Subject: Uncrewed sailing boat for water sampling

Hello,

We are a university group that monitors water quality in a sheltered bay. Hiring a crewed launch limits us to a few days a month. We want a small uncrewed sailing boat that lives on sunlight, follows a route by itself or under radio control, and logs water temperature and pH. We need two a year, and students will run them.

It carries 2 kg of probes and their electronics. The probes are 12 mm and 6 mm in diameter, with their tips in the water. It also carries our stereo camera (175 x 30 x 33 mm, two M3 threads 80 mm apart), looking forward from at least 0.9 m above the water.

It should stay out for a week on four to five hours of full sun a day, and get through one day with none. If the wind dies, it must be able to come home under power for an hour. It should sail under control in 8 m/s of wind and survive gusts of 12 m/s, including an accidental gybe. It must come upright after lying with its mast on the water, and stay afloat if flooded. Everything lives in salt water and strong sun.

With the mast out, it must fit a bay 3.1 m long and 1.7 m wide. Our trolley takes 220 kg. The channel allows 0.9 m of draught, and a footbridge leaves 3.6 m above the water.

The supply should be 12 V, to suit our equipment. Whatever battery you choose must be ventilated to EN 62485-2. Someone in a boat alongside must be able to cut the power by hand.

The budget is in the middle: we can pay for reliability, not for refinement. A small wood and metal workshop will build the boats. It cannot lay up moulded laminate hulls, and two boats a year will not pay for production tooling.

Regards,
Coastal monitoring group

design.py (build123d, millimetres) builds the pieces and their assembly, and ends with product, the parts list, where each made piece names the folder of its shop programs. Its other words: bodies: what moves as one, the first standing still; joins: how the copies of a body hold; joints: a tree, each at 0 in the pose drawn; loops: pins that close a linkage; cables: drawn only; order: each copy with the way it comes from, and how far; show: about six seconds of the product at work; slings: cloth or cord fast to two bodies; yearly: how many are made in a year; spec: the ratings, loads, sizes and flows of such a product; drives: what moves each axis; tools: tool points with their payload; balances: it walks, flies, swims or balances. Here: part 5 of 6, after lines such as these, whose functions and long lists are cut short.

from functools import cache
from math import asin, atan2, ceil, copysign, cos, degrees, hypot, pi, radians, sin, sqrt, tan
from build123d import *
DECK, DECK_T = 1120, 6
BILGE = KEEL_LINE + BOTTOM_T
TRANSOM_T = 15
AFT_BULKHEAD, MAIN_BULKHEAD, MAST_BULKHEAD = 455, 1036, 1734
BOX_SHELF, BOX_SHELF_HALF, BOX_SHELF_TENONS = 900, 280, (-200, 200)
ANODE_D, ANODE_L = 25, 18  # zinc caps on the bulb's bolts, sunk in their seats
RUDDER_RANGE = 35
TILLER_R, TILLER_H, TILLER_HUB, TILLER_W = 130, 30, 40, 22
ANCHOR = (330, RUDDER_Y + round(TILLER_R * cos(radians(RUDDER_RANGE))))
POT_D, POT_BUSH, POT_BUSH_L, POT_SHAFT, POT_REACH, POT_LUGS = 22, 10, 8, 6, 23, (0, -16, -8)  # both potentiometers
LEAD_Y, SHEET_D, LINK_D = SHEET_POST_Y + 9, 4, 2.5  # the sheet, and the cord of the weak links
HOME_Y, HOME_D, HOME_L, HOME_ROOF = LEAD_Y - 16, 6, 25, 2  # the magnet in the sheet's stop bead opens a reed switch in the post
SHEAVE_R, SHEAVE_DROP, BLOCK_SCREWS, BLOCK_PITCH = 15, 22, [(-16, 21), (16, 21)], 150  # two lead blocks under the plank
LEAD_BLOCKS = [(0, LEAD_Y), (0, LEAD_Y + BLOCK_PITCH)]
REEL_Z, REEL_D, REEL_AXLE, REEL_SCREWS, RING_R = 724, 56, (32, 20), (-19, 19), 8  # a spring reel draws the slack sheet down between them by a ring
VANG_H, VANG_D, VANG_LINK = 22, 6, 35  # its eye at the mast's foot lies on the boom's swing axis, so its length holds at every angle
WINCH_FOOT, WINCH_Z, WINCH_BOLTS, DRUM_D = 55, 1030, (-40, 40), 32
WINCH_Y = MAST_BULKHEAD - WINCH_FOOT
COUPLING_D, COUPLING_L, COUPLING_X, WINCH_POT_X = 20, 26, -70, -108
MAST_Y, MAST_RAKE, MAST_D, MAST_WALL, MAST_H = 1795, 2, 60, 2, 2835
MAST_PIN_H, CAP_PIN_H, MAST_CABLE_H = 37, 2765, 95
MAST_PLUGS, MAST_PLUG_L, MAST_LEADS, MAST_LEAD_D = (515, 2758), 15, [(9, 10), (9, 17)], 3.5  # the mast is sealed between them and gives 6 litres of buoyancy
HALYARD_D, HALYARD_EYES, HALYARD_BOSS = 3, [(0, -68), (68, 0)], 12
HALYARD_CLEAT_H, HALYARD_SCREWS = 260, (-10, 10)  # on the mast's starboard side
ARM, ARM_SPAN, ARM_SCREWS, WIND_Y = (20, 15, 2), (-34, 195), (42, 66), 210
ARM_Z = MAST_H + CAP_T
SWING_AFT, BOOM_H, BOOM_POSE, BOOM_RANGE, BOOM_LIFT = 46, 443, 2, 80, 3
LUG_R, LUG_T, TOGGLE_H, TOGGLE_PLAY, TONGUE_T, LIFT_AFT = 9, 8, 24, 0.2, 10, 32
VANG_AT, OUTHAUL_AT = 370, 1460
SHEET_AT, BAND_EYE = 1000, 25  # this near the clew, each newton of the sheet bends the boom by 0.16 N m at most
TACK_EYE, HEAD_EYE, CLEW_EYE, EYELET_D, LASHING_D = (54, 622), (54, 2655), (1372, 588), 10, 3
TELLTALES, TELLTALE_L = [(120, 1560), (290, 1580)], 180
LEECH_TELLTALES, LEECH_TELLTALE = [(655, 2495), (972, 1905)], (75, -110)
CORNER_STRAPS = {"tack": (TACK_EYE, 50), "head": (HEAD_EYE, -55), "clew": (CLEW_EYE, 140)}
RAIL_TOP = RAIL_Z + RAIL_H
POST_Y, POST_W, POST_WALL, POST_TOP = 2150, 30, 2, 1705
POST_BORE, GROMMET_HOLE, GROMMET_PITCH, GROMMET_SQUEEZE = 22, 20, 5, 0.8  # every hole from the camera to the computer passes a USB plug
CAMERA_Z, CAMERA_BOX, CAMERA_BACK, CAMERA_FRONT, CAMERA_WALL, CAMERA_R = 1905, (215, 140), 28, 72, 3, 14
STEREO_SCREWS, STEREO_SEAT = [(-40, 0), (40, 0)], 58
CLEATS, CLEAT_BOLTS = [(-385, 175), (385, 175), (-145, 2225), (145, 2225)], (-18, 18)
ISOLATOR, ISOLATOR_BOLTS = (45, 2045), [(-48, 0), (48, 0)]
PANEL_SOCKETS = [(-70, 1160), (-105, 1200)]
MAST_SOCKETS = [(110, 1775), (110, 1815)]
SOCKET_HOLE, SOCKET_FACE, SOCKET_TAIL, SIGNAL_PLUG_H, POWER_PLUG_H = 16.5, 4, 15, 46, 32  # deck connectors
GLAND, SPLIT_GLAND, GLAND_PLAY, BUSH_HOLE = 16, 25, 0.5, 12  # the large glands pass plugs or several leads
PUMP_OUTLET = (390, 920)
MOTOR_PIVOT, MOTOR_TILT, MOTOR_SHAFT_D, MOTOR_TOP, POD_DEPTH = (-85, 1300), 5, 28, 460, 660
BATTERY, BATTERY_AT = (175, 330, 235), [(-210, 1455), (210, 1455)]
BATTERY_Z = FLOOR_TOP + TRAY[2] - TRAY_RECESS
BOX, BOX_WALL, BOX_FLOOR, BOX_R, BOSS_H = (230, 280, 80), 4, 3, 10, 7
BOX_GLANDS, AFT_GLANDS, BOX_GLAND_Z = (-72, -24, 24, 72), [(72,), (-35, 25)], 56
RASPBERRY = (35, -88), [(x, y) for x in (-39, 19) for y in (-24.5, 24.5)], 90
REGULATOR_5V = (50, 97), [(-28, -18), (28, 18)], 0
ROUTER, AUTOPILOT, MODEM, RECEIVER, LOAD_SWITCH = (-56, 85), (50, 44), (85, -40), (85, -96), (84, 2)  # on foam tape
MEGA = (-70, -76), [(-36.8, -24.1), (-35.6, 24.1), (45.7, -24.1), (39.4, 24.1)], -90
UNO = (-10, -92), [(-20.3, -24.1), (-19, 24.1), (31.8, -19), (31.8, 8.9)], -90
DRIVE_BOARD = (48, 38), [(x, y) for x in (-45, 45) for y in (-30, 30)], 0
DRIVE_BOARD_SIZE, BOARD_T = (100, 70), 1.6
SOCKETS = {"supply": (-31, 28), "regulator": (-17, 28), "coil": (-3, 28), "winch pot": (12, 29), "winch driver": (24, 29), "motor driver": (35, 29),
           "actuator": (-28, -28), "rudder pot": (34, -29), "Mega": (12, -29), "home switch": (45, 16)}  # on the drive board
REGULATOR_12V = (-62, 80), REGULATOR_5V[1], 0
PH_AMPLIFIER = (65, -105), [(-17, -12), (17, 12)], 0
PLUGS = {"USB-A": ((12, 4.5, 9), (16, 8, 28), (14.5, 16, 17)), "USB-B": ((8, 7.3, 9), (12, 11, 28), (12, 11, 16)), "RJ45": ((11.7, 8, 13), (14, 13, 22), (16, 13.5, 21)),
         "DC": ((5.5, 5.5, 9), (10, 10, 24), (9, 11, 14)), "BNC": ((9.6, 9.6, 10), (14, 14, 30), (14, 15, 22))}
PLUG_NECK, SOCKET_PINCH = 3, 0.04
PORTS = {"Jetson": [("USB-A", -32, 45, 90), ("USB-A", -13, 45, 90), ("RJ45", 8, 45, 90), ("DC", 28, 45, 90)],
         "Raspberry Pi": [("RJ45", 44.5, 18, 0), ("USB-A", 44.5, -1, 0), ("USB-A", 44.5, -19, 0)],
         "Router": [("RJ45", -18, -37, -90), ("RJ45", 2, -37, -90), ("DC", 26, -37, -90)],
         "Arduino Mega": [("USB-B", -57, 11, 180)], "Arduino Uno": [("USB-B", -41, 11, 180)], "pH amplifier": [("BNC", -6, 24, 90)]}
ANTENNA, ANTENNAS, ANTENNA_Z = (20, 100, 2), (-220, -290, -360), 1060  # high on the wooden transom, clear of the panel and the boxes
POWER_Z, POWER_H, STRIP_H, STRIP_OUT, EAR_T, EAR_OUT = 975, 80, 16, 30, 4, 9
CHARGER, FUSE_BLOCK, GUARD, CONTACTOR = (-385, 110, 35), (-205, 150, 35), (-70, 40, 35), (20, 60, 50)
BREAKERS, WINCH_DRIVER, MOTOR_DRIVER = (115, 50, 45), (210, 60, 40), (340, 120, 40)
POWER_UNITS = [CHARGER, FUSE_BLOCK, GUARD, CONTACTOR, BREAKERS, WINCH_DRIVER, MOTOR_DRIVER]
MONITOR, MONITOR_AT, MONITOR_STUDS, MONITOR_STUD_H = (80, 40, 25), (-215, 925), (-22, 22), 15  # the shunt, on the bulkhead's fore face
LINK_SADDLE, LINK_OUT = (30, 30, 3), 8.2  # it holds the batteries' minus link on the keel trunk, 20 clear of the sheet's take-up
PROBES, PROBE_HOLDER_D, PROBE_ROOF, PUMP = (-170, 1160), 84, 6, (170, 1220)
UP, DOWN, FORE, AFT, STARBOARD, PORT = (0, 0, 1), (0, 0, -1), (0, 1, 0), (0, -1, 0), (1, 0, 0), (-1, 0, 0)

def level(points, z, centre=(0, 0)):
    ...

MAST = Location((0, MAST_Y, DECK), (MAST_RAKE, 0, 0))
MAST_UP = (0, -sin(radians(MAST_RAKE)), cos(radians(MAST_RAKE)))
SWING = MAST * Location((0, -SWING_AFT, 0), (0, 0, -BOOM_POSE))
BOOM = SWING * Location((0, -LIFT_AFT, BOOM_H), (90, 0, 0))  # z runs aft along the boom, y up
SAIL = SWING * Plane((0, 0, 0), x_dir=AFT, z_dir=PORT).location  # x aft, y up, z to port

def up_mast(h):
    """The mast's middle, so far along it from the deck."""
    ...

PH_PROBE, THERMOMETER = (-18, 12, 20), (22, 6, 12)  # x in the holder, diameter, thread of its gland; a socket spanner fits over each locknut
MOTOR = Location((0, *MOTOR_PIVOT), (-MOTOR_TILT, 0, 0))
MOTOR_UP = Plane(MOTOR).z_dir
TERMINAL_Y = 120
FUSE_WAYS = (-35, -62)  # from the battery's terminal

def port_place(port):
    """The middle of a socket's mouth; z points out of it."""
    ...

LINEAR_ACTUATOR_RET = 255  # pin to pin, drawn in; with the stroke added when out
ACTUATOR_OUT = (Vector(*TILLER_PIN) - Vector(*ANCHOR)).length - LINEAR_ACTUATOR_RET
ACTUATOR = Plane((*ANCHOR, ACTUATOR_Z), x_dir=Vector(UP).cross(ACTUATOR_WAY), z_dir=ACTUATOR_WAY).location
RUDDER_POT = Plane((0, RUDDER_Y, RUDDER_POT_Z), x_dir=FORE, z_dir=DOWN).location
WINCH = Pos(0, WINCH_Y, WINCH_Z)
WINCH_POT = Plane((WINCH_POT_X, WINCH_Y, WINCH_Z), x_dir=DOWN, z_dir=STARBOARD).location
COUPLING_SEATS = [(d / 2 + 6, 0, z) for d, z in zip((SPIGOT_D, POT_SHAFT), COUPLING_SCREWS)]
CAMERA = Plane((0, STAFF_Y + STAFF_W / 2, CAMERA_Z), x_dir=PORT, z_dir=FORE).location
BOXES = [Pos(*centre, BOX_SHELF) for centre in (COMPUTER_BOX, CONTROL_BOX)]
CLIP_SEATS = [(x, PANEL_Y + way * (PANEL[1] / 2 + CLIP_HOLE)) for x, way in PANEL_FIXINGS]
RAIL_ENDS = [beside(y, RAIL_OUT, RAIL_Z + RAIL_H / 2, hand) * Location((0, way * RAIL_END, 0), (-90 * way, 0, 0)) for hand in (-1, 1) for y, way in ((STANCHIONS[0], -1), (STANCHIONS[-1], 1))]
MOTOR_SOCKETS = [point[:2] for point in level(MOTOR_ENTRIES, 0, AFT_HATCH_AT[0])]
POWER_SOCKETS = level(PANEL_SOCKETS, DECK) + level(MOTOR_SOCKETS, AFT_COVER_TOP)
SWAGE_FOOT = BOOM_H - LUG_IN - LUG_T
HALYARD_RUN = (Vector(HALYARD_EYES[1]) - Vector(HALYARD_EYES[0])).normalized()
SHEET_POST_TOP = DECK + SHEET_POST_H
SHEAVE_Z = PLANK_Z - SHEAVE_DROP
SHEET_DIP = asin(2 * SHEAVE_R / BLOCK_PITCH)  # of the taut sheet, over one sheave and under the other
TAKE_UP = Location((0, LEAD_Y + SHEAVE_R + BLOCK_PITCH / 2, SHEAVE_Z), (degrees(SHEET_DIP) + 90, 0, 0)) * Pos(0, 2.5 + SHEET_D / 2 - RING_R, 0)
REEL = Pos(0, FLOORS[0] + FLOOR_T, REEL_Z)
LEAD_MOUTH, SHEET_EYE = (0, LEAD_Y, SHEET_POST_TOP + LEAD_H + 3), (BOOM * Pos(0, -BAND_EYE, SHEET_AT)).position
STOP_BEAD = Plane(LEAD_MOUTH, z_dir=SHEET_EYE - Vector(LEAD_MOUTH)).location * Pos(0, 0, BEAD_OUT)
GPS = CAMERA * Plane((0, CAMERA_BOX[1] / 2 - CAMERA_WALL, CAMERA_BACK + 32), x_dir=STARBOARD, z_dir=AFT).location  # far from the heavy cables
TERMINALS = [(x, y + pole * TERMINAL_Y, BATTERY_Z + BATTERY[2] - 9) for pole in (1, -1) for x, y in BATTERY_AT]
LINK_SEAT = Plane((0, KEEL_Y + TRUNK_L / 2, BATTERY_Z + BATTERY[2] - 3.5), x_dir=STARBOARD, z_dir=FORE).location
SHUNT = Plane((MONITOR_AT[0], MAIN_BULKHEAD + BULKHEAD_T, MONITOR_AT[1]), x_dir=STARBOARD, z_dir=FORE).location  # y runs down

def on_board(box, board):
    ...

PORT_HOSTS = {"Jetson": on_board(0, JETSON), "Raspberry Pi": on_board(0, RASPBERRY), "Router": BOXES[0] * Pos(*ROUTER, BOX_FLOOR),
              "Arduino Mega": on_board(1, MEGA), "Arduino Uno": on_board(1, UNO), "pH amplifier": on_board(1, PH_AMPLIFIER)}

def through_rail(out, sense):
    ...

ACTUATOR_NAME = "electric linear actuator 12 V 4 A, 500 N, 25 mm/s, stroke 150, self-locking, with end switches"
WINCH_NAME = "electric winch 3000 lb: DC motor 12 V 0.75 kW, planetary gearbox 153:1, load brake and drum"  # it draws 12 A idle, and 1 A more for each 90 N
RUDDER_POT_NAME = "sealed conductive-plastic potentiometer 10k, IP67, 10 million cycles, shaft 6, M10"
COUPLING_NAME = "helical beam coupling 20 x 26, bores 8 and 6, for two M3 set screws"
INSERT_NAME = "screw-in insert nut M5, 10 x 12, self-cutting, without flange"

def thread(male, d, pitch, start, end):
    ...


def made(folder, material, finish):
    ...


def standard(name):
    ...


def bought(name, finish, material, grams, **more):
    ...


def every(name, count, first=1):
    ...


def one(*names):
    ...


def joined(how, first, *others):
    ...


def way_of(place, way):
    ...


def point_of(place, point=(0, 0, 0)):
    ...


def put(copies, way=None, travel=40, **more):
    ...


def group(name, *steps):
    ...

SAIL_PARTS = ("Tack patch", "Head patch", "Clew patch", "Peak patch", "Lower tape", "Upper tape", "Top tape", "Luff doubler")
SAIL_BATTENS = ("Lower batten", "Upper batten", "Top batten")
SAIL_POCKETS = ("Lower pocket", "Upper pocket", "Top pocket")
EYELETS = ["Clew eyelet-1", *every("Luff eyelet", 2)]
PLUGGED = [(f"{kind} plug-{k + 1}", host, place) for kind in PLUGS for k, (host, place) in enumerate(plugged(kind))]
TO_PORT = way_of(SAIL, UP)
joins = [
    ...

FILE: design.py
    *joined("press", "Motor shaft", "Shaft grommet"), *joined("press", "Camera staff", "Staff plug"), *joined("press", "Masthead arm", "Arm plug", "Arm bush"),
    *joined("press", "Rail-2", *every("Rail plug", 2)), *joined("press", "Rail-1", *every("Rail plug", 4, 3)),
    *[[*one(host, plug), "press"] for plug, host, _ in PLUGGED],  # held by the sockets' springs; latches are left undrawn
    # TIG welds of the bow frame
    *joined("weld", "Crossbar", *every("Frame arm", 2), "Bow post"),
    *joined("weld", "Post brace", "Bow post", "Brace foot"),
    *joined("sew", "Sail", "Seam tape", "Sail window", "Luff sleeve"), *joined("sew", "Seam tape", *SAIL_PARTS),
    *[[f"{corner.title()} patch-1", f"Corner strap-{k + 1}", "sew"] for k, corner in enumerate(CORNER_STRAPS)],
    # The battens lie loose in their pockets, between the webbing ends
    *joined("sew", "Lower tape", "Lower pocket", *every("Pocket end", 2)), *joined("sew", "Upper tape", "Upper pocket", *every("Pocket end", 4, 3)),
    *joined("sew", "Top tape", "Top pocket", "Pocket end-5"), *joined("sew", "Peak patch", "Top pocket", "Pocket end-6"),
    *joined("crimp", "Sail", *EYELETS),
    *joined("tie", "Tack lashing", "Luff eyelet", "Gooseneck toggle"),
    # Each strap runs through its tray and is drawn tight by a cam buckle
    *[[f"Battery strap-{k}", f"{name}-{k}", how] for k in (1, 2) for name, how in (("Battery", "tie"), ("Battery tray", "linked"))],
]

# Set screws, shoulder screws and the winch's bolts take thread-locking compound; the keel's bolts take thread sealant
order = [
    # The frames are slotted together, and the skin is closed round them
    group("steering shelf", put("Steering shelf"), put(one("Actuator anchor") + every("Tiller stop", 2), UP), put(every("Anchor bolt", 2) + every("Stop bolt", 2), UP, 80), put(every("Shelf washer", 4), DOWN), put(every("Shelf nut", 4), DOWN)),
    put("Main bulkhead"), put("Box shelf", AFT), put("Aft bulkhead", AFT), put(every("Foam block", 2), AFT), put("@steering shelf", AFT), put("Transom", AFT), put("Ledger", DOWN), put("Bottom", DOWN, 200),
    put("Rudder pad", STARBOARD, 500), put("Trunk cheek-1", UP, 450), put("Port trunk cheek", UP, 450),
    put(one("Keel floor", "Battery floor", "Mast bulkhead", "Stem"), UP, 450),
    put("Starboard side", STARBOARD, 200), put("Port side", PORT, 200), put("Starboard gunwale", STARBOARD, 100), put("Port gunwale", PORT, 100),
    group("probes", put("Probe holder"), put(one("pH gland", "Thermometer gland"), UP), put(one("pH gland nut", "Thermometer gland nut"), DOWN, 70), put(one("pH probe", "Thermometer"), UP, 90)),
    put("@probes", DOWN, 130), put(every("Holder bolt", 4), DOWN), put(every("Holder washer", 4), UP), put(every("Holder nut", 4), UP),
    put("Take-up reel", FORE), put(every("Reel screw", 2), FORE), put(every("Antenna", 3), FORE), put(every("Battery tray", 2) + one("Bilge pump", "Rudder tube", "Mast step"), UP, 500),
    # Winch
    put(one("Winch", "Winch drum"), UP, 200), put(every("Winch washer", 2), FORE), put(every("Winch bolt", 2), FORE), put("Winch coupling", PORT),
    group("winch sensor", put("Winch pot bracket"), put(one("Winch pot", "Winch pot shaft"), PORT), put("Pot nut-2", STARBOARD)),
    put("@winch sensor", PORT), put(every("Bracket bolt", 4, 3), path=[(0, -24, 0), (-60, 0, 0), (0, 0, 200)]),
    put(every("Bracket washer", 4, 3), FORE), put(every("Bracket nut", 4, 3), FORE), put(every("Coupling screw", 2), path=[(0, -100, 0), (0, 0, 200)]),
    put(every("Foam block", 7, 3), UP, 500), put(every("Foam block", 9, 8), UP, 500), put("Mast tube", MAST_UP, 450), put("Mast partner", UP, 60),
    # Rudder and steering gear
    put("Rudder bush-1", DOWN), put("Rudder bush-2", UP), put("Rudder seal", UP), put("Thrust washer", UP),
    group("rudder", put("Rudder stock"), put("Starboard blade", STARBOARD), put("Port blade", PORT), put("Stock collar", UP, 320), put("Collar screw", STARBOARD)),
    put("@rudder", DOWN, 320), put("Tiller key", STARBOARD, 15), put("Tiller", UP, 120), put("Tiller screw", PORT), put("Rudder coupling", UP),
    put(one("Actuator housing", "Actuator motor", "Actuator rod"), path=[(0, 45, 0), (0, 0, 150)]), put(one("Tiller pin", "Anchor pin"), UP, 60), put("Tiller pin nut", path=[(0, 0, -9.6), (0, 40, 0)]),
    group("rudder sensor", put("Rudder pot bracket"), put(one("Rudder pot", "Rudder pot shaft"), UP), put("Pot nut-1", DOWN, 25)),
    put("@rudder sensor", UP, 120), put(every("Bracket bolt", 2), UP), *[put(every(f"Bracket {name}", 2), path=[(0, 0, -14), (-120, 0, 0), (0, 0, 200)]) for name in ("washer", "nut")],
    put(every("Pot screw", 2), path=[(40, 0, 0), (0, 0, 100)]),
    # Keel
    group("keel", put("Keel spar"), put("Fin half-1", STARBOARD), put("Fin half-2", PORT), put("Bulb half-1", STARBOARD), put("Bulb half-2", PORT), put(every("Bulb bolt", 2), STARBOARD, 110), put(every("Bulb nut", 2), PORT, 60), put(every("Anode", 2), PORT)),
    put("@keel", DOWN, 580), put(every("Keel bedding", 2), in_place="poured"), put(every("Backing plate", 2), STARBOARD), put(every("Backing plate", 4, 3), PORT),
    put(every("Keel seal", 4), STARBOARD), put(every("Keel seal", 8, 5), PORT), put(every("Keel bolt", 4), STARBOARD, 70), put(every("Keel nut", 4), PORT),
    put(one("Charge controller", "Fuse block", "Battery guard", "Contactor", "Drive breakers", "Winch bridge", "Power bridge"), UP, 250), put(every("Unit screw", 2 * len(POWER_UNITS)), AFT),
    put(one("Battery monitor", "Cable saddle"), FORE), put(every("Monitor screw", 2), FORE),
    # The deck is fitted out on the bench, then bonded on
    group("sheet post", put("Sheet post"), put("Sheet lead", UP), put("Home switch", DOWN, 130)),
    group("king plank", put("King plank"), put(every("Block nut", 4), UP)),
    group("deck", put("Deck"), put("@king plank", DOWN), put(one("Isolator pad") + every("Cleat pad", 4), DOWN), put("@sheet post", UP), put(every("Isolator insert", 2), DOWN),
          put(one("Aft coaming", "Mid coaming", "Isolator", "Isolator key", "Deck gland", "Pump outlet") + every("Side coaming", 2) + every("Cleat", 4), UP, 70),
          put(every("Signal socket", 2) + every("Power socket", 2) + every("Deck vent", 2), UP), put(every("Hatch insert", 46) + every("Cleat bolt", 8) + every("Isolator bolt", 2), UP, 60),
          put(every("Fitting washer", 8) + every("Deck washer", 2) + every("Lead block", 2) + every("Sheave", 2) + one("Deck gland nut") + every("Socket nut", 4), DOWN),
          put(every("Fitting nut", 8) + every("Post screw", 2) + every("Block screw", 4), DOWN, 70)),
    group("mast collar", put("Mast collar"), put("Mast seal", MAST_UP, 50), put("Vang band", MAST_UP, 50)),
    put("@deck", UP, 220), put(every("Stern lip", 2), AFT), put(one("Trunk cap", "Transom pad"), UP, 250), put("@mast collar", UP), put(every("Mast collar screw", 4), UP),
    # Rails and bow frame
    put(every("Stanchion", 8), UP), put(every("Stanchion washer", 8), DOWN), put(every("Stanchion screw", 8), DOWN, 70), put(every("Rail", 2), UP), put(every("Rail screw", 8), UP, 60),
    *[put(f"Rail plug-{k + 1}", way_of(place, UP), 20) for k, place in enumerate(RAIL_ENDS)],
    group("bow frame", put("Crossbar"), put("Frame arm-1", STARBOARD), put("Frame arm-2", PORT), put("Bow post", UP), put("Post brace", AFT), put("Brace foot", DOWN), put("Split grommet-2", DOWN)),
    put("@bow frame", UP, 150), *[put(f"Frame {name}-{k + 1}", way_of(place, UP), 50) for k, place in enumerate(through_rail(0, 1)) for name in ("washer", "bolt")],
    *[put(f"Frame nut-{k + 1}", way_of(place, UP), 20) for k, place in enumerate(through_rail(0, -1))],
    put(every("Foot screw", 2), UP, 30),
    # The camera's lead is threaded through the back, the staff's slot and the post before their bolts go in
    group("camera", put("Camera back"), put("Breather", DOWN), put("Camera staff", AFT), put("Staff plug", UP), put(every("Camera bolt", 2), AFT, 50), put(every("Camera seal", 2) + one("Split grommet", "Camera gasket"), FORE, 30), put(every("Camera nut", 2), FORE, 30),
          put("Stereo camera", FORE), put(every("Stereo seal", 2), AFT, 80), put(every("Stereo screw", 2), AFT, 80),
          group("camera front", put("Camera front"), put("Camera pane", AFT, 90), put("GPS", path=[(0, 0, -20), (0, -90, 0)])), put("@camera front", FORE, 100), put(every("Case seal", 4), AFT), put(every("Camera screw", 4), AFT, 45)),
    put("@camera", UP, 100), put(every("Staff bolt", 2), AFT, 50), put(every("Staff nut", 2), FORE),
    # Batteries and electronics go in through the hatches
    put(every("Battery", 2), UP, 450), put(every("Battery strap", 2), in_place="threaded"), put(one("Port battery fuse", "Starboard battery fuse"), UP, 200), put(every("Terminal bolt", 4), UP, 200),
    group("computers", put("Computer box"), put(one("Jetson", "Raspberry Pi", "Logic regulator", "Router", "Autopilot", "Radio modem", "Receiver", "Load switch"), UP, 90), put(every("Computer screw", 10), UP),
          put(every("Split gland", 3) + one("Box gland"), FORE), put(every("Split gland nut", 3) + one("Box gland nut"), AFT, 15), put("Split gland-4", AFT), put("Split gland nut-4", FORE, 20)),
    group("controls", put("Control box"), put(one("Arduino Mega", "Arduino Uno", "Drive board", "Sensor regulator", "pH amplifier"), UP, 90), put(every("Control screw", 16), UP),
          put(every("Split gland", 7, 5) + ["Box gland-2"], FORE), put(every("Split gland nut", 7, 5) + ["Box gland nut-2"], AFT, 20), put(every("Box gland", 4, 3), AFT), put(every("Box gland nut", 4, 3), FORE, 20)),
    put("@computers", UP, 300), put("@controls", UP, 300), put(every("Box screw", 8), UP, 100),
    *[put(plug, path=[way_of(place, (0, 0, 15)), (0, 0, 100)]) for plug, _, place in PLUGGED],
    group("computer lid", put("Computer lid"), put("Heat bridge", DOWN), put("Heat sink", UP), put(every("Bridge screw", 2), UP)),
    put(every("Box gasket", 2) + one("Gap pad"), UP, 200), put("@computer lid", UP, 250), put("Box lid", UP, 200), put(every("Lid screw", 12), UP),
    put(one("Aft gasket", "Mid gasket") + every("Side gasket", 2), UP),
    group("aft cover", put("Aft cover"), put(every("Power socket", 4, 3), UP), put(every("Socket nut", 6, 5), DOWN)),
    put("@aft cover", UP, 150), put(one("Mid cover") + every("Side cover", 2), UP, 150), put(every("Hatch screw", 46), UP, 25),
    # Panel and auxiliary motor
    put(one("Panel frame", "Panel cells"), UP, 60), put(every("Panel clamp", 4), UP, 60), put(every("Clip bolt", 4), UP, 80),
    *[put(f"Clip nut-{k + 1}", path=[(0, 0, -20), (copysign(150, x), 0, 0)]) for k, (x, _) in enumerate(CLIP_SEATS)],
    put(one("Motor bracket", "Motor shaft", "Depth collar", "Motor pod", "Propeller") + every("Clamp screw", 2), path=[(0, 0, 100), (0, -250, 0)]),
    put("Shaft grommet", MOTOR_UP), put(every("Power plug", 4), UP, 20),
    # The rig is put together lying down, then stepped
    group("sail", put("Sail"), put("Sail window", way_of(SAIL, DOWN)), put("Seam tape", TO_PORT), *[put(part, TO_PORT) for part in SAIL_PARTS], put(one(*SAIL_BATTENS, *EYELETS), TO_PORT),
          put(every("Pocket end", 6) + every("Corner strap", 3), TO_PORT), put(one(*SAIL_POCKETS), TO_PORT), put("Luff wire", way_of(SWING, FORE)), put("Luff sleeve", in_place="wound")),
    group("toggle", put("Gooseneck toggle"), put("Toggle bush-1", MAST_UP), put("Toggle bush-2", way_of(MAST, DOWN))),
    group("boom", put("Boom"), put(every("Boom band", 2), way_of(BOOM, DOWN), SHEET_AT), put("Boom fork", way_of(BOOM, DOWN), 50), put("Boom plug", way_of(BOOM, UP)),
          put(one("Boom bolt", "Boom eye"), MAST_UP, 50), put(one("Boom nut-2", "Boom eye nut"), way_of(MAST, DOWN), 50)),

    group("rig", put("Mast"), put("Mast plug-1", way_of(MAST, DOWN), 920), put("Mast dam", way_of(MAST, DOWN), 440), put("Mast plug-2", MAST_UP, 120),
          put(one("Cable bush", "Halyard cleat"), STARBOARD), put(every("Halyard screw", 2), STARBOARD),
          put(every("Mast spacer", 2), way_of(MAST, FORE), 70), put("Gooseneck saddle", way_of(MAST, AFT)),
          put(every("Saddle bolt", 2), way_of(MAST, AFT), 85), put(every("Saddle nut", 2), way_of(MAST, FORE)),
          put("@toggle", way_of(MAST, AFT)), put("@sail", MAST_UP, 70), put("Tack lashing", in_place="tied"), put("Luff washer", way_of(MAST, DOWN), 12), put("Luff nut", way_of(MAST, DOWN), 10),
          put("Masthead cap", MAST_UP, 120), put("Cap bolt", PORT, 90), put("Mast nut-2", STARBOARD), put("Luff washer-2", MAST_UP), put("Luff nut-2", MAST_UP),
          put(every("Halyard eye", 2), way_of(MAST, DOWN)), put(every("Halyard nut", 2), MAST_UP),
          group("arm", put("Masthead arm"), put("Arm plug", way_of(MAST, AFT)), put("Arm bush", way_of(MAST, DOWN))),
          put("@arm", MAST_UP), put(every("Arm screw", 2), MAST_UP), put(one("Wind sensor", "Wind vane", "Wind cups"), way_of(MAST, FORE), 50), put("Dome camera", MAST_UP),
          put(every("Masthead screw", 2), MAST_UP), put("Masthead screw-3", path=[tuple(up_mast(12)), (60, 0, 0)]),
          put("@boom", way_of(BOOM, UP)), put("Boom pin", way_of(SWING, STARBOARD)), put("Boom nut", way_of(SWING, PORT)), put("Clew lashing", in_place="tied")),
    put("@rig", MAST_UP, 480), put("Mast bolt", STARBOARD, 95), put("Mast nut", PORT), put(every("Signal plug", 2), UP, 20),
    put("Take-up ring", path=[(200, 0, 0), (0, 0, 20)]), put("Stop bead", way_of(STOP_BEAD, UP)),  # as the sheet is rove
]


def course(d, corners, body="hull", bend=3.2):
    """Straight runs between corners, with bends of so many diameters' radius."""
    points = [Vector(corner) for corner in corners]
    ways = [(b - a).normalized() for a, b in zip(points, points[1:])]
    marks = [(points[0], ways[0])]
    for corner, a, b in zip(points[1:], ways, ways[1:]):
        back = bend * d * tan(radians(a.get_angle(b)) / 2)
        marks += [(corner - a * back, a), (corner + b * back, b)]
    return [[body, [round(v, 2) for v in point], [round(v, 4) for v in way]] for point, way in [*marks, (points[-1], ways[-1])]]


def cable(d, colour, *corners):
    return {"d": d, "finish": f"{colour} rubber", "through": course(d, corners)}


def strip(x, row):
    """A terminal of a power unit, in the upper (1) or lower (-1) strip."""
    return x, MAIN_BULKHEAD - STRIP_OUT, POWER_Z + row * (POWER_H + STRIP_H) / 2


def onto(terminal, y):
    return [(terminal[0], y, terminal[2]), terminal]


def link(d, colour, x0, x1, row, y):
    return face_link(d, colour, strip(x0, row), strip(x1, row), y)


def on_face(unit, dx, z):
    return unit[0] + dx, MAIN_BULKHEAD - unit[2], z


def face_link(d, colour, a, b, y):
    return cable(d, colour, *onto(a, y)[::-1], *onto(b, y))


def from_monitor(dx, z):
    """One of the monitor's thin leads, down to a height and aft through the hand hole."""
    x, y, low = point_of(SHUNT, (dx, MONITOR[1] / 2, MONITOR[2] / 2))
    return [(x, y, low), (x, y, z), (x, MAIN_BULKHEAD - 20, z)]


def post(battery, pole, dx=0, dy=0):
    x, y = BATTERY_AT[battery]
    return x + dx, y + pole * TERMINAL_Y + dy, BATTERY_Z + BATTERY[2] - 3.5


def fused(battery, way, dx):
    x, y, z = TERMINALS[battery]
    return x + dx, y + FUSE_WAYS[way], z + 36


def in_box(box, x, y, z):
    return point_of(BOXES[box], (x, y, z))


def pin(box, board, x, y, h=0):
    """A point so high over a board's top."""
    return point_of(on_board(box, board), (x, y, BOARD_T + h))


def socket(name):
    return pin(1, DRIVE_BOARD, *SOCKETS[name])


def on_case(centre, x, y, h):
    return in_box(0, centre[0] + x, centre[1] + y, BOX_FLOOR + h)


def plug_tail(host, k):
    """The last straight run of a lead, into the back of its plug."""
    port = PORTS[host][k]
    tail = PLUG_NECK + PLUGS[port[0]][1][2]
    return along(PORT_HOSTS[host] * port_place(port), (0, 0, tail + 15), (0, 0, tail))


def down_to(end, z):
    """From a height over the shelf down to a terminal, or to a plug's tail."""
    return from_above(end if isinstance(end, list) else [end], BOX_SHELF + z)


def jumper(a, b, rise, colour="grey", d=3):
    return cable(d, colour, *down_to(a, rise)[::-1], *down_to(b, rise))


def supply(a, b, rise):
    """A red and a black wire side by side."""
    side = (Vector(b) - Vector(a)).cross(Vector(UP)).normalized() * 1.2
    return [jumper(tuple(Vector(a) + side * hand), tuple(Vector(b) + side * hand), rise, colour, 2.2) for hand, colour in ((1, "red"), (-1, "black"))]


def through_gland(box, x, end, seat=(0, 0), wall=1, inside=112, outside=40):
    """From outside a box's fore (1) or aft (-1) wall to a terminal in it; seat is the place in the gland's insert."""
    x, z = x + seat[0], BOX_GLAND_Z + seat[1]
    return [in_box(box, x, wall * (BOX[1] / 2 + outside), z), in_box(box, x, wall * inside, z), *down_to(end, z)]


def from_above(way, z):
    return [(*way[0][:2], z), *way]


def along(place, *points):
    return [point_of(place, point) for point in points]


def coil(d, finish, centre, radii, turns, rise, shrink=0, body="hull", place=Location()):
    """Line laid in turns round the z axis of a place."""
    marks = []
    for k in range(round(6 * turns) + 1):
        a, (rx, ry) = radians(60 * k), (r - shrink * k / 6 for r in radii)
        point = (centre[0] + rx * cos(a), centre[1] + ry * sin(a), centre[2] + rise * k / 6)
        marks.append([body, point_of(place, point), way_of(place, Vector(-rx * sin(a), ry * cos(a), rise / 6.28).normalized())])
    return {"d": d, "finish": finish, "through": marks}


PAIR, TRIO, QUAD = [(-2.2, 0), (2.2, 0)], [(-2.2, -1.3), (2.2, -1.3), (0, 2.6)], [(x, z) for x in (-2.2, 2.2) for z in (-2.2, 2.2)]
ISOLATOR_STUDS = [(ISOLATOR[0] + x, ISOLATOR[1] - 5, DECK - 48) for x in (-13, 13)]
WINCH_STUDS = [(191, WINCH_Y + y, WINCH_Z + 47) for y in (-14, 14)]
SHUNT_STUDS = along(SHUNT, *[(x, 0, MONITOR[2] + MONITOR_STUD_H) for x in MONITOR_STUDS])


def from_bow(k, end):
    """One of the four data cables that run aft along the port side, from the mast bulkhead to the computer box."""
    x, z = -279 + 6 * k, 1076
    return [(x, 1800, z), (x, 1695 - 3 * k, z), (x - 100, 1625 - 3 * k, z), (x - 100, 1260 + 3 * k, z), (x + 170, 1120 + 3 * k, z), (x + 170, 905 - 5 * k, z), *from_above(end, z)]


def deck_ends(socket, h):
    """Where the leads end above and below a deck connector."""
    x, y, z = socket
    return (x, y, z + SOCKET_FACE + h), (x, y, z - SOCKET_TAIL)


def mast_lead(k, start, end):
    """From the masthead through both plugs and out of the mast to its deck connector; and from that to the computer box."""
    (x, y), side = MAST_LEADS[k], (k - 0.5) * GROMMET_PITCH
    above, below = deck_ends((*MAST_SOCKETS[k], DECK), SIGNAL_PLUG_H)
    aloft = along(MAST, *start, (x, y, MAST_H - 55), (x, y, 190), (0, side, 130), (0, side, MAST_CABLE_H), (60, side, MAST_CABLE_H))
    turn, z = 1850 + 6 * k, 1076 + 6 * k
    return [cable(MAST_LEAD_D, "black", *aloft, *from_above([above], DECK + MAST_CABLE_H)),
            cable(MAST_LEAD_D, "black", below, (*below[:2], z), (below[0], turn, z), (-267 + 6 * k, turn, z), *from_bow(2 + k, end)[1:])]


def motor_lead(k, colour):
    """From the driver to its connector in the aft cover; and from that up the outside of the motor's shaft and down inside it."""
    (gx, gy), side, x = MOTOR_SOCKETS[k], 9 * k - 4.5, MOTOR_DRIVER[0] - 18 + 18 * k
    above, below = deck_ends(POWER_SOCKETS[2 + k], POWER_PLUG_H)
    return [cable(7, colour, *onto(strip(x, -1), 965)[::-1], (x, 965, 1072), (x, 580, 1072), (230 + side, 510, 1072), (230 + side, 400 - 12 * k, 1072), (gx, gy + 60 - 20 * k, 1085), (gx, gy, 1085), below),
            cable(7, colour, above, (gx, gy, 1275), (gx, 225, 1240), (gx + 45, 150, 1215), (gx + 45, 60, 1335), (gx + 25 - 20 * k, -10, 1360),
                  *along(MOTOR, (side, 19, 150), (side, 19, 400), (side, 46, 455), (side, 46, 500), (side, 0, 500), (side, 0, 62 - POD_DEPTH)))]


def panel_lead(k, colour):
    (gx, gy), x, top, way = PANEL_SOCKETS[k], -20 - 20 * k, RAIL_TOP + 7, -225 - 10 * k
    above, below = deck_ends(POWER_SOCKETS[k], POWER_PLUG_H)
    return [cable(6, colour, (x, 930, top), (x, 930, top - 30), (x, 1040, top - 30), (gx, gy, top - 30), above),
            cable(6, colour, below, (gx, gy, 1083), (way, gy, 1083), (way, 1075, 1077), (way, 970 + 12 * k, 1077), (-420 + 25 * k, 970 + 12 * k, 1077), *onto(strip(-420 + 25 * k, 1), 970 + 12 * k))]


def antenna_lead(k, end):
    x, way, z = ANTENNAS[k], -95 - 5 * k, ANTENNA_Z
    return cable(3, "black", (x, TRANSOM_T + ANTENNA[2], z), (x, 300, z), (way, 420, z), (way, 480, z), *from_above(through_gland(0, AFT_GLANDS[0][0], end, TRIO[k], wall=-1), z))


def down_staff(hand):
    """From inside the camera box, down staff and post beside their bolts, and through the deck."""
    near, far = GROMMET_PITCH / 2 * hand, 6.5 * hand
    return [(near, POST_Y - 4, CAMERA_Z), (near, POST_Y - 4, CAMERA_Z - 20), (far, POST_Y, CAMERA_Z - 40), (far, POST_Y, 1400), (near, POST_Y, 1300), (near, POST_Y, 1083 + 7 * -hand)]


def rope(d, finish, corners, bend=3.2, **carried):
    """A line on the hull, some of whose marks other bodies carry."""
    marks = course(d, corners, bend=bend)
    for body, which in carried.items():
        for mark in marks[which]:
            mark[0] = body
    return {"d": d, "finish": f"{finish} fabric", "through": marks}


DRUM_R, DRUM_TURNS, DRUM_PITCH = (DRUM_D + SHEET_D) / 2 + 0.1, 7.5, SHEET_D + 0.1
SHEAVE_CORNERS = [(0, LEAD_BLOCKS[1][1] + SHEAVE_R, SHEAVE_Z + SHEAVE_R / cos(SHEET_DIP) + 0.1), (0, LEAD_Y, SHEAVE_Z - SHEAVE_R * tan(pi / 4 + SHEET_DIP / 2))]
VANG_ENDS = along(SWING, *[(x, -VANG_LINK, VANG_H + VANG_LINK) for x in (-VANG_D / 2, 0, VANG_D / 2)])
HALYARD_TURNS = [Vector(*eye, MAST_H - HALYARD_BOSS - 19) + HALYARD_RUN * out for eye, out in zip(HALYARD_EYES, (-13, 13))]


def winch_turn(swing):
    """Degrees of the drum that let the boom swing so far."""
    eyes = [(SWING * Rot(0, 0, angle) * Pos(0, -LIFT_AFT - SHEET_AT, BOOM_H - BAND_EYE)).position for angle in (swing, 0)]
    out, home = ((eye - Vector(LEAD_MOUTH)).length for eye in eyes)
    return round(degrees((out - home) / DRUM_R), -1)


ACTUATOR_LEAD = cable(5, "black", point_of(ACTUATOR, (-34.2, 0, -6)), point_of(ACTUATOR, (-34.2, 0, -55)), (385, 415, 1052), (230, 415, 1052), (230, 490, 1052), (100, 490, 1010),
                      *from_above(through_gland(1, AFT_GLANDS[1][0], socket("actuator"), wall=-1), 1000))
ACTUATOR_LEAD["through"][0][0] = "actuator"

# Supply rails, and what hangs on them. Lugs, header plugs and the single holes in the glands' split inserts are left undrawn
#   Panel, 18 V 8.3 A: two 6 mm2 leads, by two deck connectors, to the charge controller, and from it to the 20 A fuse on the port battery.
#   Battery, 12 V 210 Ah: an 80 A fuse on each plus terminal, then 25 mm2 through the deck isolator to the 100 A main fuse; minus through the monitor's shunt to the fuse block's bus.
#     The monitor, on a 1 A way, gives the autopilot volts, amps and charge, which it reports ashore; at 60% it turns for home.
#   Drive rail, 12 V 70 A, behind the contactor. Each driver has its own breaker, which opens long before the main fuse:
#     25 A and 6 mm2 to the winch driver, limited to 20 A (16 mm2 to the winch motor; the brake is mechanical);
#     50 A and 10 mm2 to the motor driver, limited to the pod's 50 A (10 mm2 by two 60 A connectors).
#     The drive board's watchdog holds the contactor's coil, 0.13 A, and enables the rudder's bridge. The red isolator on the foredeck is the stop switch, and cuts every load.
#   Guarded bus, 12 V 20 A way: the battery guard feeds the next two rails. It drops them, and so the contactor, after 90 s under 10.8 V, and restores them at 12.5 V.
#   Control rail, 12 V 10 A way: drive board, whose bridge (gate drivers with dead time, 6.5 A limit, current read by the Mega) feeds the rudder actuator, 4 A; through it the sensor regulator, 5 V 5 A, for Mega and Uno.
#   Computer rail, 12 V 5 A way: router and the logic regulator, 5 V 5 A, for Raspberry Pi, autopilot, modem and receiver;
#     and through the load switch the Jetson with both cameras, 18 W, which the autopilot turns on by day while the charge is over 75%.
#   Bilge pump, 12 V 2 A, on its own 5 A way ahead of the guard.
#   A day takes 310 Wh standing, 115 for the rudder, 40 for the winch and 110 for six hours of the Jetson: 575 Wh of the panel's 600 to 750.
#   Inputs: both potentiometers to the drive board and so to the Mega, which gives both drivers their PWM and direction;
#     wind sensor and GPS to the autopilot, whose leads also feed them; both cameras to the Jetson; pH probe through its amplifier, and thermometer, to the Uno.
#     The drive board lets the winch haul only while current flows through the home switch: the bead, a broken lead or a loose plug stops it.
#     The masthead's two leads unplug at the deck.
#     Router, modem and receiver each have a coaxial lead to an antenna on the transom.
cables = [
    # Batteries, isolator and the bus between the power units
    cable(10, "red", fused(0, 0, 4), fused(1, 0, -4)),
    cable(10, "black", post(0, -1, 7), post(0, -1, 90), *along(LINK_SEAT, (-50, 0, LINK_OUT), (50, 0, LINK_OUT)), post(1, -1, -90), post(1, -1, -7)),
    cable(10, "red", fused(1, 0, 4), fused(1, 0, 60), (270, 1660, 1060), (270, 1830, 1060), *onto(ISOLATOR_STUDS[1], 1960)),
    cable(10, "red", *onto(ISOLATOR_STUDS[0], 1980)[::-1], (-270, 1880, 1057), (-270, 1690, 1057), (-370, 1620, 1057), (-370, 1260, 1057), (-223, 1130, 1057), (-223, 940, 1057), *onto(strip(-162, 1), 940)),
    cable(10, "black", post(0, -1, 0, -6.5), post(0, -1, 0, -70), (-210, 1150, MONITOR_AT[1]), *onto(SHUNT_STUDS[1], 1110)),
    cable(10, "black", *onto(SHUNT_STUDS[0], 1120)[::-1], (-237, 1120, 1010), (-237, 1080, 1057), (-237, 925, 1057), *onto(strip(-237, -1), 925)),
    link(10, "red", -142, 4, 1, 965), link(10, "red", 34, 101, 1, 965), link(7, "red", 118, 292, 1, 970), link(6, "red", 131, 192, 1, 983),
    link(6, "black", -152, 192, -1, 975), link(7, "black", -175, 292, -1, 925),
    # Battery guard: in, out and earth; battery monitor: supply, and data to the autopilot
    *[face_link(5, "red", on_face(FUSE_BLOCK, way, 1000), on_face(GUARD, stud, 1000), y) for way, stud, y in ((60, -10, 982), (40, 10, 972))], link(3, "black", -139, GUARD[0], -1, 990),
    cable(3, "red", *from_monitor(-7, 835), (-222, 975, 835), *onto(on_face(FUSE_BLOCK, -17, 956), 975)),
    cable(3, "grey", *from_monitor(10, 835), *from_above(through_gland(0, BOX_GLANDS[1], on_case(AUTOPILOT, -12, 14, 19), (0, -3.6), outside=55), 835)),
    # Panel and charger
    *panel_lead(0, "red"), *panel_lead(1, "black"), link(6, "black", -345, -270, -1, 980),
    cable(6, "red", *onto(strip(-345, 1), 955)[::-1], (-345, 955, 1067), (-230, 955, 1067), (-230, 1100, 1067), (-270, 1260, 1020), fused(0, 1, -60), fused(0, 1, -4)),
    # Motors
    *[cable(9, colour, stud, (165, *stud[1:]), (125, stud[1], 1097), (62 - 14 * k, stud[1], 1097), (62 - 14 * k, 1160, 1097), (106 - 12 * k, 1090, 1056), (106 - 12 * k, 955 - 12 * k, 1056), *onto(strip(228 - 16 * k, -1), 955 - 12 * k))
      for k, (stud, colour) in enumerate(zip(WINCH_STUDS, ("red", "black")))],
    *motor_lead(0, "red"), *motor_lead(1, "black"), ACTUATOR_LEAD,
    cable(5, "black", (*PUMP, BILGE + 95), (*PUMP, 1078), (100, 1090, 1078), (100, 1000, 1078), (60, 915, 1098), (-200, 915, 1098), *onto(on_face(FUSE_BLOCK, 5, 995), 915)),
    # Supplies of the boxes, and the signals to the power units
    cable(6, "black", *onto(on_face(FUSE_BLOCK, -2, 956), 915)[::-1], (-111, 915, 956), *through_gland(0, BOX_GLANDS[2], pin(0, REGULATOR_5V, -26, 4, 11), inside=124)[1:]),
    cable(6, "black", *onto(on_face(FUSE_BLOCK, 50, 975), 910)[::-1], (159, 910, 956), *through_gland(1, BOX_GLANDS[2], socket("supply"))[1:]),
    *[cable(4, "grey", *onto(on_face(unit, dx, 990), y)[::-1], (207 + seat[0], y, 956 + seat[1]), *through_gland(1, BOX_GLANDS[3], socket(name), seat, inside=inside)[1:])
      for unit, dx, name, seat, y, inside in zip((CONTACTOR, MOTOR_DRIVER, WINCH_DRIVER), (0, -40, 0), ("coil", "motor driver", "winch driver"), TRIO, (920, 918, 932), (105, 95, 100))],
    # Potentiometers and probes
    cable(4, "grey", point_of(RUDDER_POT, (0, -17.5, -3.55)), point_of(RUDDER_POT, (0, -45, -3.55)), (-45, 330, 1073), (100, 410, 1073), (100, 490, 1073), *from_above(through_gland(1, AFT_GLANDS[1][1], socket("rudder pot"), wall=-1), 1040)),
    cable(4, "grey", point_of(WINCH_POT, (0, -16, -13.7)), point_of(WINCH_POT, (0, -45, -13.7)), (-45, 1590, 1065), (-45, 1140, 1065), (-90, 1090, 1065), (-90, 895, 1065), *from_above(through_gland(1, BOX_GLANDS[1], socket("winch pot"), QUAD[0]), 1065)),
    cable(3, "grey", (0, HOME_Y, SHEET_POST_TOP - HOME_ROOF - HOME_L), (0, HOME_Y, 1075), (-55, HOME_Y, 1075), (-110, 1100, 1065), (-110, 910, 1065), *from_above(through_gland(1, BOX_GLANDS[1], socket("home switch"), QUAD[3]), 1065)),
    *[cable(4, "black", (PROBES[0] + x, PROBES[1], BILGE + top), (PROBES[0] + x, PROBES[1], 1055), (way, 1085, 1055), (way, y, 1055), *from_above(through_gland(1, BOX_GLANDS[1], end, seat), 1055))
      for x, top, way, y, end, seat in ((PH_PROBE[0], 105, -105, 888, plug_tail("pH amplifier", 0), QUAD[1]), (THERMOMETER[0], 40, -97, 902, pin(1, UNO, -8, 24, 8.5), QUAD[2]))],
    # Stereo camera, GPS, dome camera and wind sensor
    cable(4, "black", point_of(CAMERA, (-GROMMET_PITCH / 2, 0, STEREO_SEAT)), *down_staff(1), (-279, 1900, 1076), *from_bow(0, through_gland(0, BOX_GLANDS[0], plug_tail("Jetson", 0), PAIR[0]))[1:]),
    cable(4, "black", point_of(GPS, (GROMMET_PITCH / 2, -20, 15)), point_of(CAMERA, (GROMMET_PITCH / 2, 0, CAMERA_BACK + 12)), *down_staff(-1), (-273, 1920, 1090),
          *from_bow(1, through_gland(0, BOX_GLANDS[1], on_case(AUTOPILOT, -20, 14, 19), PAIR[0]))),
    *mast_lead(0, [(-1.5, 0, ARM_Z + ARM[1]), (-1.5, 0, MAST_H - 10)], through_gland(0, BOX_GLANDS[0], plug_tail("Jetson", 1), PAIR[1])),
    *mast_lead(1, [*level([(4.5, WIND_Y - 45), (4.5, 25), (2, -2)], ARM_Z + ARM[1] / 2), (2, -2, MAST_H - 10)], through_gland(0, BOX_GLANDS[1], on_case(AUTOPILOT, 10, 14, 19), PAIR[1])),
    # Antennas of modem, receiver and router
    *[antenna_lead(k, end) for k, end in enumerate((on_case(MODEM, 0, -18, 20), on_case(RECEIVER, -6, 14, 19), on_case(ROUTER, 20, 30, 33)))],
    # USB from the Raspberry Pi to Mega and Uno
    *[cable(4, "blue", *through_gland(0, BOX_GLANDS[3], plug_tail("Raspberry Pi", k), seat)[::-1], *through_gland(1, BOX_GLANDS[0], plug_tail(host, 0), seat))
      for k, host, seat in ((1, "Arduino Mega", (0, -2.2)), (2, "Arduino Uno", (0, 2.2)))],
    # In the computer box; Jetson and router have twin leads
    jumper(pin(0, REGULATOR_5V, -26, 8, 11), on_case(LOAD_SWITCH, 10, 6, 10), 66, "black", 4), jumper(on_case(LOAD_SWITCH, 10, -6, 10), plug_tail("Jetson", 3), 68, "black", 4),
    jumper(on_case(AUTOPILOT, 36, -18, 22), on_case(LOAD_SWITCH, 2, 0, 10), 36), jumper(pin(0, REGULATOR_5V, -26, 0, 11), plug_tail("Router", 2), 44, "black", 4),
    *supply(pin(0, REGULATOR_5V, 26, -8, 11), pin(0, RASPBERRY, -30, 24.5, 8), 72), *supply(pin(0, REGULATOR_5V, 26, -4, 11), on_case(AUTOPILOT, 34, 14, 22), 44),
    *supply(pin(0, REGULATOR_5V, 26, 0, 11), on_case(RECEIVER, 6, 14, 19), 36),
    jumper(plug_tail("Router", 0), plug_tail("Jetson", 2), 48, "blue", 4), jumper(plug_tail("Router", 1), plug_tail("Raspberry Pi", 0), 52, "blue", 4),
    jumper(on_case(AUTOPILOT, 34, -14, 22), pin(0, RASPBERRY, -22, 24.5, 8), 42),
    jumper(on_case(MODEM, 0, 20, 10), on_case(AUTOPILOT, -28, 14, 19), 38), jumper(on_case(RECEIVER, 0, 14, 19), on_case(AUTOPILOT, 34, 0, 22), 44),
    # In the control box
    *supply(socket("regulator"), pin(1, REGULATOR_12V, -26, 4, 11), 42), jumper(socket("Mega"), pin(1, MEGA, 10, 24, 8.5), 42, d=5),
    *supply(pin(1, REGULATOR_12V, 26, -4, 11), pin(1, MEGA, -12, -24, 8.5), 70), *supply(pin(1, REGULATOR_12V, 26, 0, 11), pin(1, UNO, 0, -24, 8.5), 46),
    *supply(pin(1, REGULATOR_12V, 26, -8, 11), pin(1, PH_AMPLIFIER, 8, -11, 7), 36), jumper(pin(1, PH_AMPLIFIER, 1, -11, 7), pin(1, UNO, 20, -24, 8.5), 36),
    # Bilge hose
    cable(25, "white", (PUMP[0], PUMP[1] - 55, BILGE + 36), (PUMP[0], 1130, BILGE + 36), (PUMP[0], 1060, 795), (PUMP[0], PUMP_OUTLET[1], 795), (*PUMP_OUTLET, 795), (*PUMP_OUTLET, DECK - 45)),
    # The sheet, 4 mm nylon braid of 3.6 kN: from the drum over one lead block, through the ring, under the other, and up the post to the stop bead.
    # It pulls 550 N at the most that the boat can stand up to; the winch's driver stalls it at 720 N, and its breaker opens by 1.8 kN.
    # Eased, sheet and strop give under 4 N/mm, which holds a gybe to 660 N in 8 m/s of wind and to 990 N in 12 m/s.
    # The strop from the bead to the boom's band is a weak link of 1.4 kN, at which the boom bears 170 MPa. The take-up stows all 430 mm of travel and keeps 6 N on the drum.
    coil(SHEET_D, "light grey fabric", (0, 0, -30), [DRUM_R] * 2, DRUM_TURNS, DRUM_PITCH, body="drum", place=WINCH * Rot(0, 90, 0)),
    rope(SHEET_D, "light grey", [(DRUM_PITCH * DRUM_TURNS - 30, WINCH_Y, WINCH_Z + DRUM_R), *SHEAVE_CORNERS, LEAD_MOUTH, point_of(STOP_BEAD, (0, 0, 4))], SHEAVE_R / SHEET_D),
    rope(LINK_D, "light grey", [point_of(STOP_BEAD, (0, 0, 8)), SHEET_EYE - Plane(STOP_BEAD).z_dir * 9], boom=slice(1, None)),
    rope(1.5, "black", [point_of(REEL, (0, REEL_AXLE[0], REEL_AXLE[1] + REEL_D / 2 + 4)), point_of(TAKE_UP, (0, -RING_R - 2, 0))]),
    # The vang holds the boom down when the sheet is eased; its tail is made fast under the gooseneck.
    # A gybe in 12 m/s puts 0.8 kN on it and 145 MPa on the boom; its foot is a weak link of 1.4 kN too, at which the boom bears 220 MPa.
    rope(LINK_D, "light grey", [point_of(SWING, (0, 0, VANG_H + 2)), VANG_ENDS[1]], sail=slice(None)),
    rope(VANG_D, "#6fc06a", [VANG_ENDS[0], *along(BOOM, (-20, -BAND_EYE, VANG_AT), (20, -BAND_EYE, VANG_AT)), VANG_ENDS[2]], sail=slice(None), boom=slice(1, -1)),
    rope(4, "#b9d8b0", along(MAST, (0, -SWING_AFT, VANG_H + 4), (0, -SWING_AFT, SWAGE_FOOT - 11))),
    # The halyard runs from the head through two eyes to its cleat; cast off, it lets the sail down the luff wire
    rope(HALYARD_D, "light grey", [point_of(SAIL, (HEAD_EYE[0], HEAD_EYE[1] + 5, 3.8)), *along(MAST, *HALYARD_TURNS, (MAST_D / 2 + 6, 0, HALYARD_CLEAT_H + 17))], sail=slice(1)),
    # Telltales, and the ties that hold the motor's leads to its shaft
    *[rope(6, "#c8283c", along(SAIL, (x, y, 3.5), (x + 10, y - TELLTALE_L, 9)), sail=slice(None)) for x, y in TELLTALES],
    *[rope(4, "#c8283c", along(SAIL, (x, y, 2.6), (x + LEECH_TELLTALE[0], y + LEECH_TELLTALE[1], 6)), sail=slice(None)) for x, y in LEECH_TELLTALES],
    *[coil(2.5, "black plastic", (0, 4.5, h), (18, 20.5), 1, 0, place=MOTOR) for h in (200, 290, 380)],
    # Mooring lines
    coil(10, "#1c2440 fabric", (-75, 2000, DECK + 5.2), (55, 70), 3, 10.5, 3), coil(8, "#c9b48c fabric", (*CLEATS[2], DECK + 4.2), (42, 74), 4, 8.5, 2),
    coil(8, "black fabric", (-420, 110, DECK + 4.2), (82, 160), 2, 17, 2), coil(8, "white fabric", (-420, 110, DECK + 12.7), (84, 157), 2, 17, 2),
]

INSERT_THREADS = [thread(False, 5, 0.8, (0, 0, -12), (0, 0, -3.5)), thread(True, 10, -3, (0, 0, -12), (0, 0, 0))]
POT_THREADS = [thread(True, POT_BUSH, 0.75, (0, 0, 1), (0, 0, POT_BUSH_L))]
COUPLING_THREADS = [thread(False, 3, 0.5, (x - 6, 0, z), (COUPLING_D / 2, 0, z)) for x, _, z in COUPLING_SEATS]
GLAND_THREADS = {d: [thread(True, d, 1.5, (0, 0, 0), (0, 0, -15))] for d in (GLAND, SPLIT_GLAND)}
GLAND_NUT_THREADS = {d: [thread(False, d, 1.5, (0, 0, 0), (0, 0, 5))] for d in (GLAND, SPLIT_GLAND)}
SOCKET_THREADS = [thread(True, 16, 1.5, (0, 0, 0), (0, 0, -SOCKET_TAIL)), thread(False, 12, 1, (0, 0, SOCKET_FACE), (0, 0, SOCKET_FACE - 10))]
PLUG_THREADS = [thread(True, 12, 1, (0, 0, 0), (0, 0, -8.5))]
WINCH_PULL = 13300  # newtons, as sold
WINCH_TURNS = ceil(winch_turn(BOOM_POSE + BOOM_RANGE) / 360)  # of the potentiometer's ten
ACTUATOR_RANGE = [round(ANCHOR[0] - hand * TILLER_R * sin(radians(RUDDER_RANGE)) - LINEAR_ACTUATOR_RET - ACTUATOR_OUT, 1) for hand in (1, -1)]

product = {
    "name": "F-Boat autonomous solar sailboat",
    "yearly": 2,
    "pieces": {
        "Bottom": made("bottom", "plywood", "white paint"),
        "Starboard side": made("starboard_side", "plywood", "white paint"),
        "Port side": made("port_side", "plywood", "white paint"),
        "Transom": made("transom", "plywood", "white paint"),
        "Stem": made("stem", "plywood", "white paint"),
        "Aft bulkhead": made("aft_bulkhead", "plywood", "plywood"),
        "Main bulkhead": made("main_bulkhead", "plywood", "plywood"),
        "Mast bulkhead": made("mast_bulkhead", "plywood", "plywood"),
        "Keel floor": made("keel_floor", "plywood", "plywood"),
        "Battery floor": made("battery_floor", "plywood", "plywood"),
        "Steering shelf": made("steering_shelf", "plywood", "plywood"),
        "Box shelf": made("box_shelf", "plywood", "plywood"),
        "Ledger": made("ledger", "mahogany", "mahogany"),
        "Rudder pad": made("rudder_pad", "mahogany", "mahogany"),
        "Trunk cheek": made("trunk_cheek", "plywood", "plywood"),
        "Port trunk cheek": made("port_trunk_cheek", "plywood", "plywood"),
        "Battery tray": made("battery_tray", "plywood", "plywood"),
        "Deck": made("deck", "plywood", "white paint"),
        "Starboard gunwale": made("starboard_gunwale", "plywood", "white paint"),
        "Port gunwale": made("port_gunwale", "plywood", "white paint"),
        "Stern lip": made("stern_lip", "mahogany", "white paint"),
        "Mast partner": made("mast_partner", "plywood", "plywood"),
        "King plank": made("king_plank", "plywood", "plywood"),
        "Isolator pad": made("isolator_pad", "plywood", "plywood"),
        "Cleat pad": made("cleat_pad", "plywood", "plywood"),
        "Foam block": bought("closed-cell polyurethane buoyancy block 115 x 400 x 250", "yellow plastic", "foam", 370),
        "Aft coaming": made("aft_coaming", "plywood", "white paint"),
        "Mid coaming": made("mid_coaming", "plywood", "white paint"),
        "Side coaming": made("side_coaming", "plywood", "white paint"),
        "Aft gasket": made("aft_gasket", "foam", "light grey rubber"),
        "Mid gasket": made("mid_gasket", "foam", "light grey rubber"),
        "Side gasket": made("side_gasket", "foam", "light grey rubber"),
        "Aft cover": made("aft_cover", "ASA", "white plastic"),
        "Mid cover": made("mid_cover", "ASA", "white plastic"),
        "Side cover": made("side_cover", "ASA", "white plastic"),
        "Hatch insert": bought(INSERT_NAME, "stainless steel", "stainless steel 316", 3, threads=INSERT_THREADS),
        "Hatch screw": standard("ISO7380 M5x16"),
        "Keel spar": made("keel_spar", "stainless steel 316", "stainless steel"),
        "Keel bedding": bought("epoxy resin with silica filler, 15 ml", "#d8cfa8 plastic", "epoxy", 13),
        "Fin half": made("fin_half", "plywood", "grey paint"),
        "Bulb half": made("bulb_half", "cast iron", "grey paint"),
        "Bulb bolt": standard("ISO4762 M10x80"),
        "Bulb nut": standard("ISO7040 M10"),
        "Anode": bought("zinc nut anode M10, 25 x 18", "zinc", "zinc", 48, threads=[thread(False, 10, 1.5, (0, 0, 0), (0, 0, ANODE_L))]),
        "Backing plate": made("backing_plate", "stainless steel 316", "stainless steel"),
        "Keel seal": bought("bonded seal M10, 10.7 x 16 x 1.5, stainless with nitrile lip", "stainless steel", "stainless steel 316", 1),
        "Keel bolt": standard("ISO4017 M10x60"),
        "Keel nut": standard("ISO7040 M10"),
        "Trunk cap": made("trunk_cap", "PA12", "black plastic"),
        "Rudder tube": made("rudder_tube", "aluminium 6061-T6", "aluminium"),
        "Rudder bush": made("rudder_bush", "acetal (POM)", "black plastic"),
        "Rudder seal": bought("rotary shaft seal 20 x 35 x 7, type A, nbr", "black rubber", "rubber", 10),
        "Thrust washer": made("thrust_washer", "acetal (POM)", "white plastic"),
        "Rudder stock": made("rudder_stock", "stainless steel 316", "stainless steel"),
        "Starboard blade": made("starboard_blade", "plywood", "grey paint"),
        "Port blade": made("port_blade", "plywood", "grey paint"),

        "Stock collar": made("stock_collar", "stainless steel 316", "stainless steel"),
        "Collar screw": standard("ISO4026 M5x6"),
        "Tiller key": bought("parallel key DIN6885 A 6 x 6 x 25, stainless A4", "stainless steel", "stainless steel 316", 6.7),
        "Tiller": made("tiller", "aluminium 6061-T6", "aluminium"),
        "Tiller screw": standard("ISO4026 M6x12"),
        "Tiller pin": bought("shoulder screw 6 x 30, M5, ISO 7379, stainless A2", "stainless steel", "stainless steel 304", 11, threads=[thread(True, 5, 0.8, (0, 0, -30), (0, 0, -39.5))]),
        "Tiller pin nut": standard("ISO7040 M5"),
        "Actuator anchor": made("actuator_anchor", "aluminium 6061-T6", "aluminium"),
        "Anchor pin": bought("shoulder screw 6 x 30, M5, ISO 7379, stainless A2", "stainless steel", "stainless steel 304", 11, threads=[thread(True, 5, 0.8, (0, 0, -30), (0, 0, -39.5))]),
        "Anchor bolt": standard("ISO4762 M6x65"),
        "Tiller stop": made("tiller_stop", "acetal (POM)", "black plastic"),
        "Stop bolt": standard("ISO4762 M6x65"),
        "Shelf washer": bought("large washer ISO7093 M6, 18 x 1.6, stainless A4", "stainless steel", "stainless steel 316", 2.8),
        "Shelf nut": standard("ISO7040 M6"),
        "Actuator housing": bought(ACTUATOR_NAME, "aluminium", "aluminium and zinc", 500),
        "Actuator motor": bought(ACTUATOR_NAME, "black paint", "steel", 273),
        "Actuator rod": bought(ACTUATOR_NAME, "chrome", "stainless steel", 338),
        "Rudder pot bracket": made("rudder_pot_bracket", "aluminium 5052-H32", "aluminium"),
        "Rudder coupling": bought(COUPLING_NAME, "aluminium", "aluminium", 18, threads=COUPLING_THREADS),
        "Rudder pot": bought(RUDDER_POT_NAME, "blue plastic", "PBT", 16, threads=POT_THREADS),
        "Rudder pot shaft": bought(RUDDER_POT_NAME, "stainless steel", "stainless steel", 6),
        "Pot nut": bought("potentiometer nut M10 x 0.75 with washer", "nickel", "nickel brass", 1.8, threads=[thread(False, POT_BUSH, 0.75, (0, 0, 2), (0, 0, 5))]),
        "Pot screw": standard("ISO4026 M3x6"),
        "Winch": bought(WINCH_NAME, "black paint", "steel and aluminium", 6000, threads=[thread(False, 8, 1.25, (x, WINCH_FOOT, 0), (x, WINCH_FOOT - 16, 0)) for x in WINCH_BOLTS]),
        "Winch drum": bought(WINCH_NAME, "zinc steel", "steel", 800),
        "Winch washer": bought("large washer ISO7093 M8, 24 x 2, stainless A4", "stainless steel", "stainless steel 316", 6.2),
        "Winch bolt": standard("ISO4017 M8x25"),
        "Winch coupling": bought(COUPLING_NAME, "aluminium", "aluminium", 18, threads=COUPLING_THREADS),
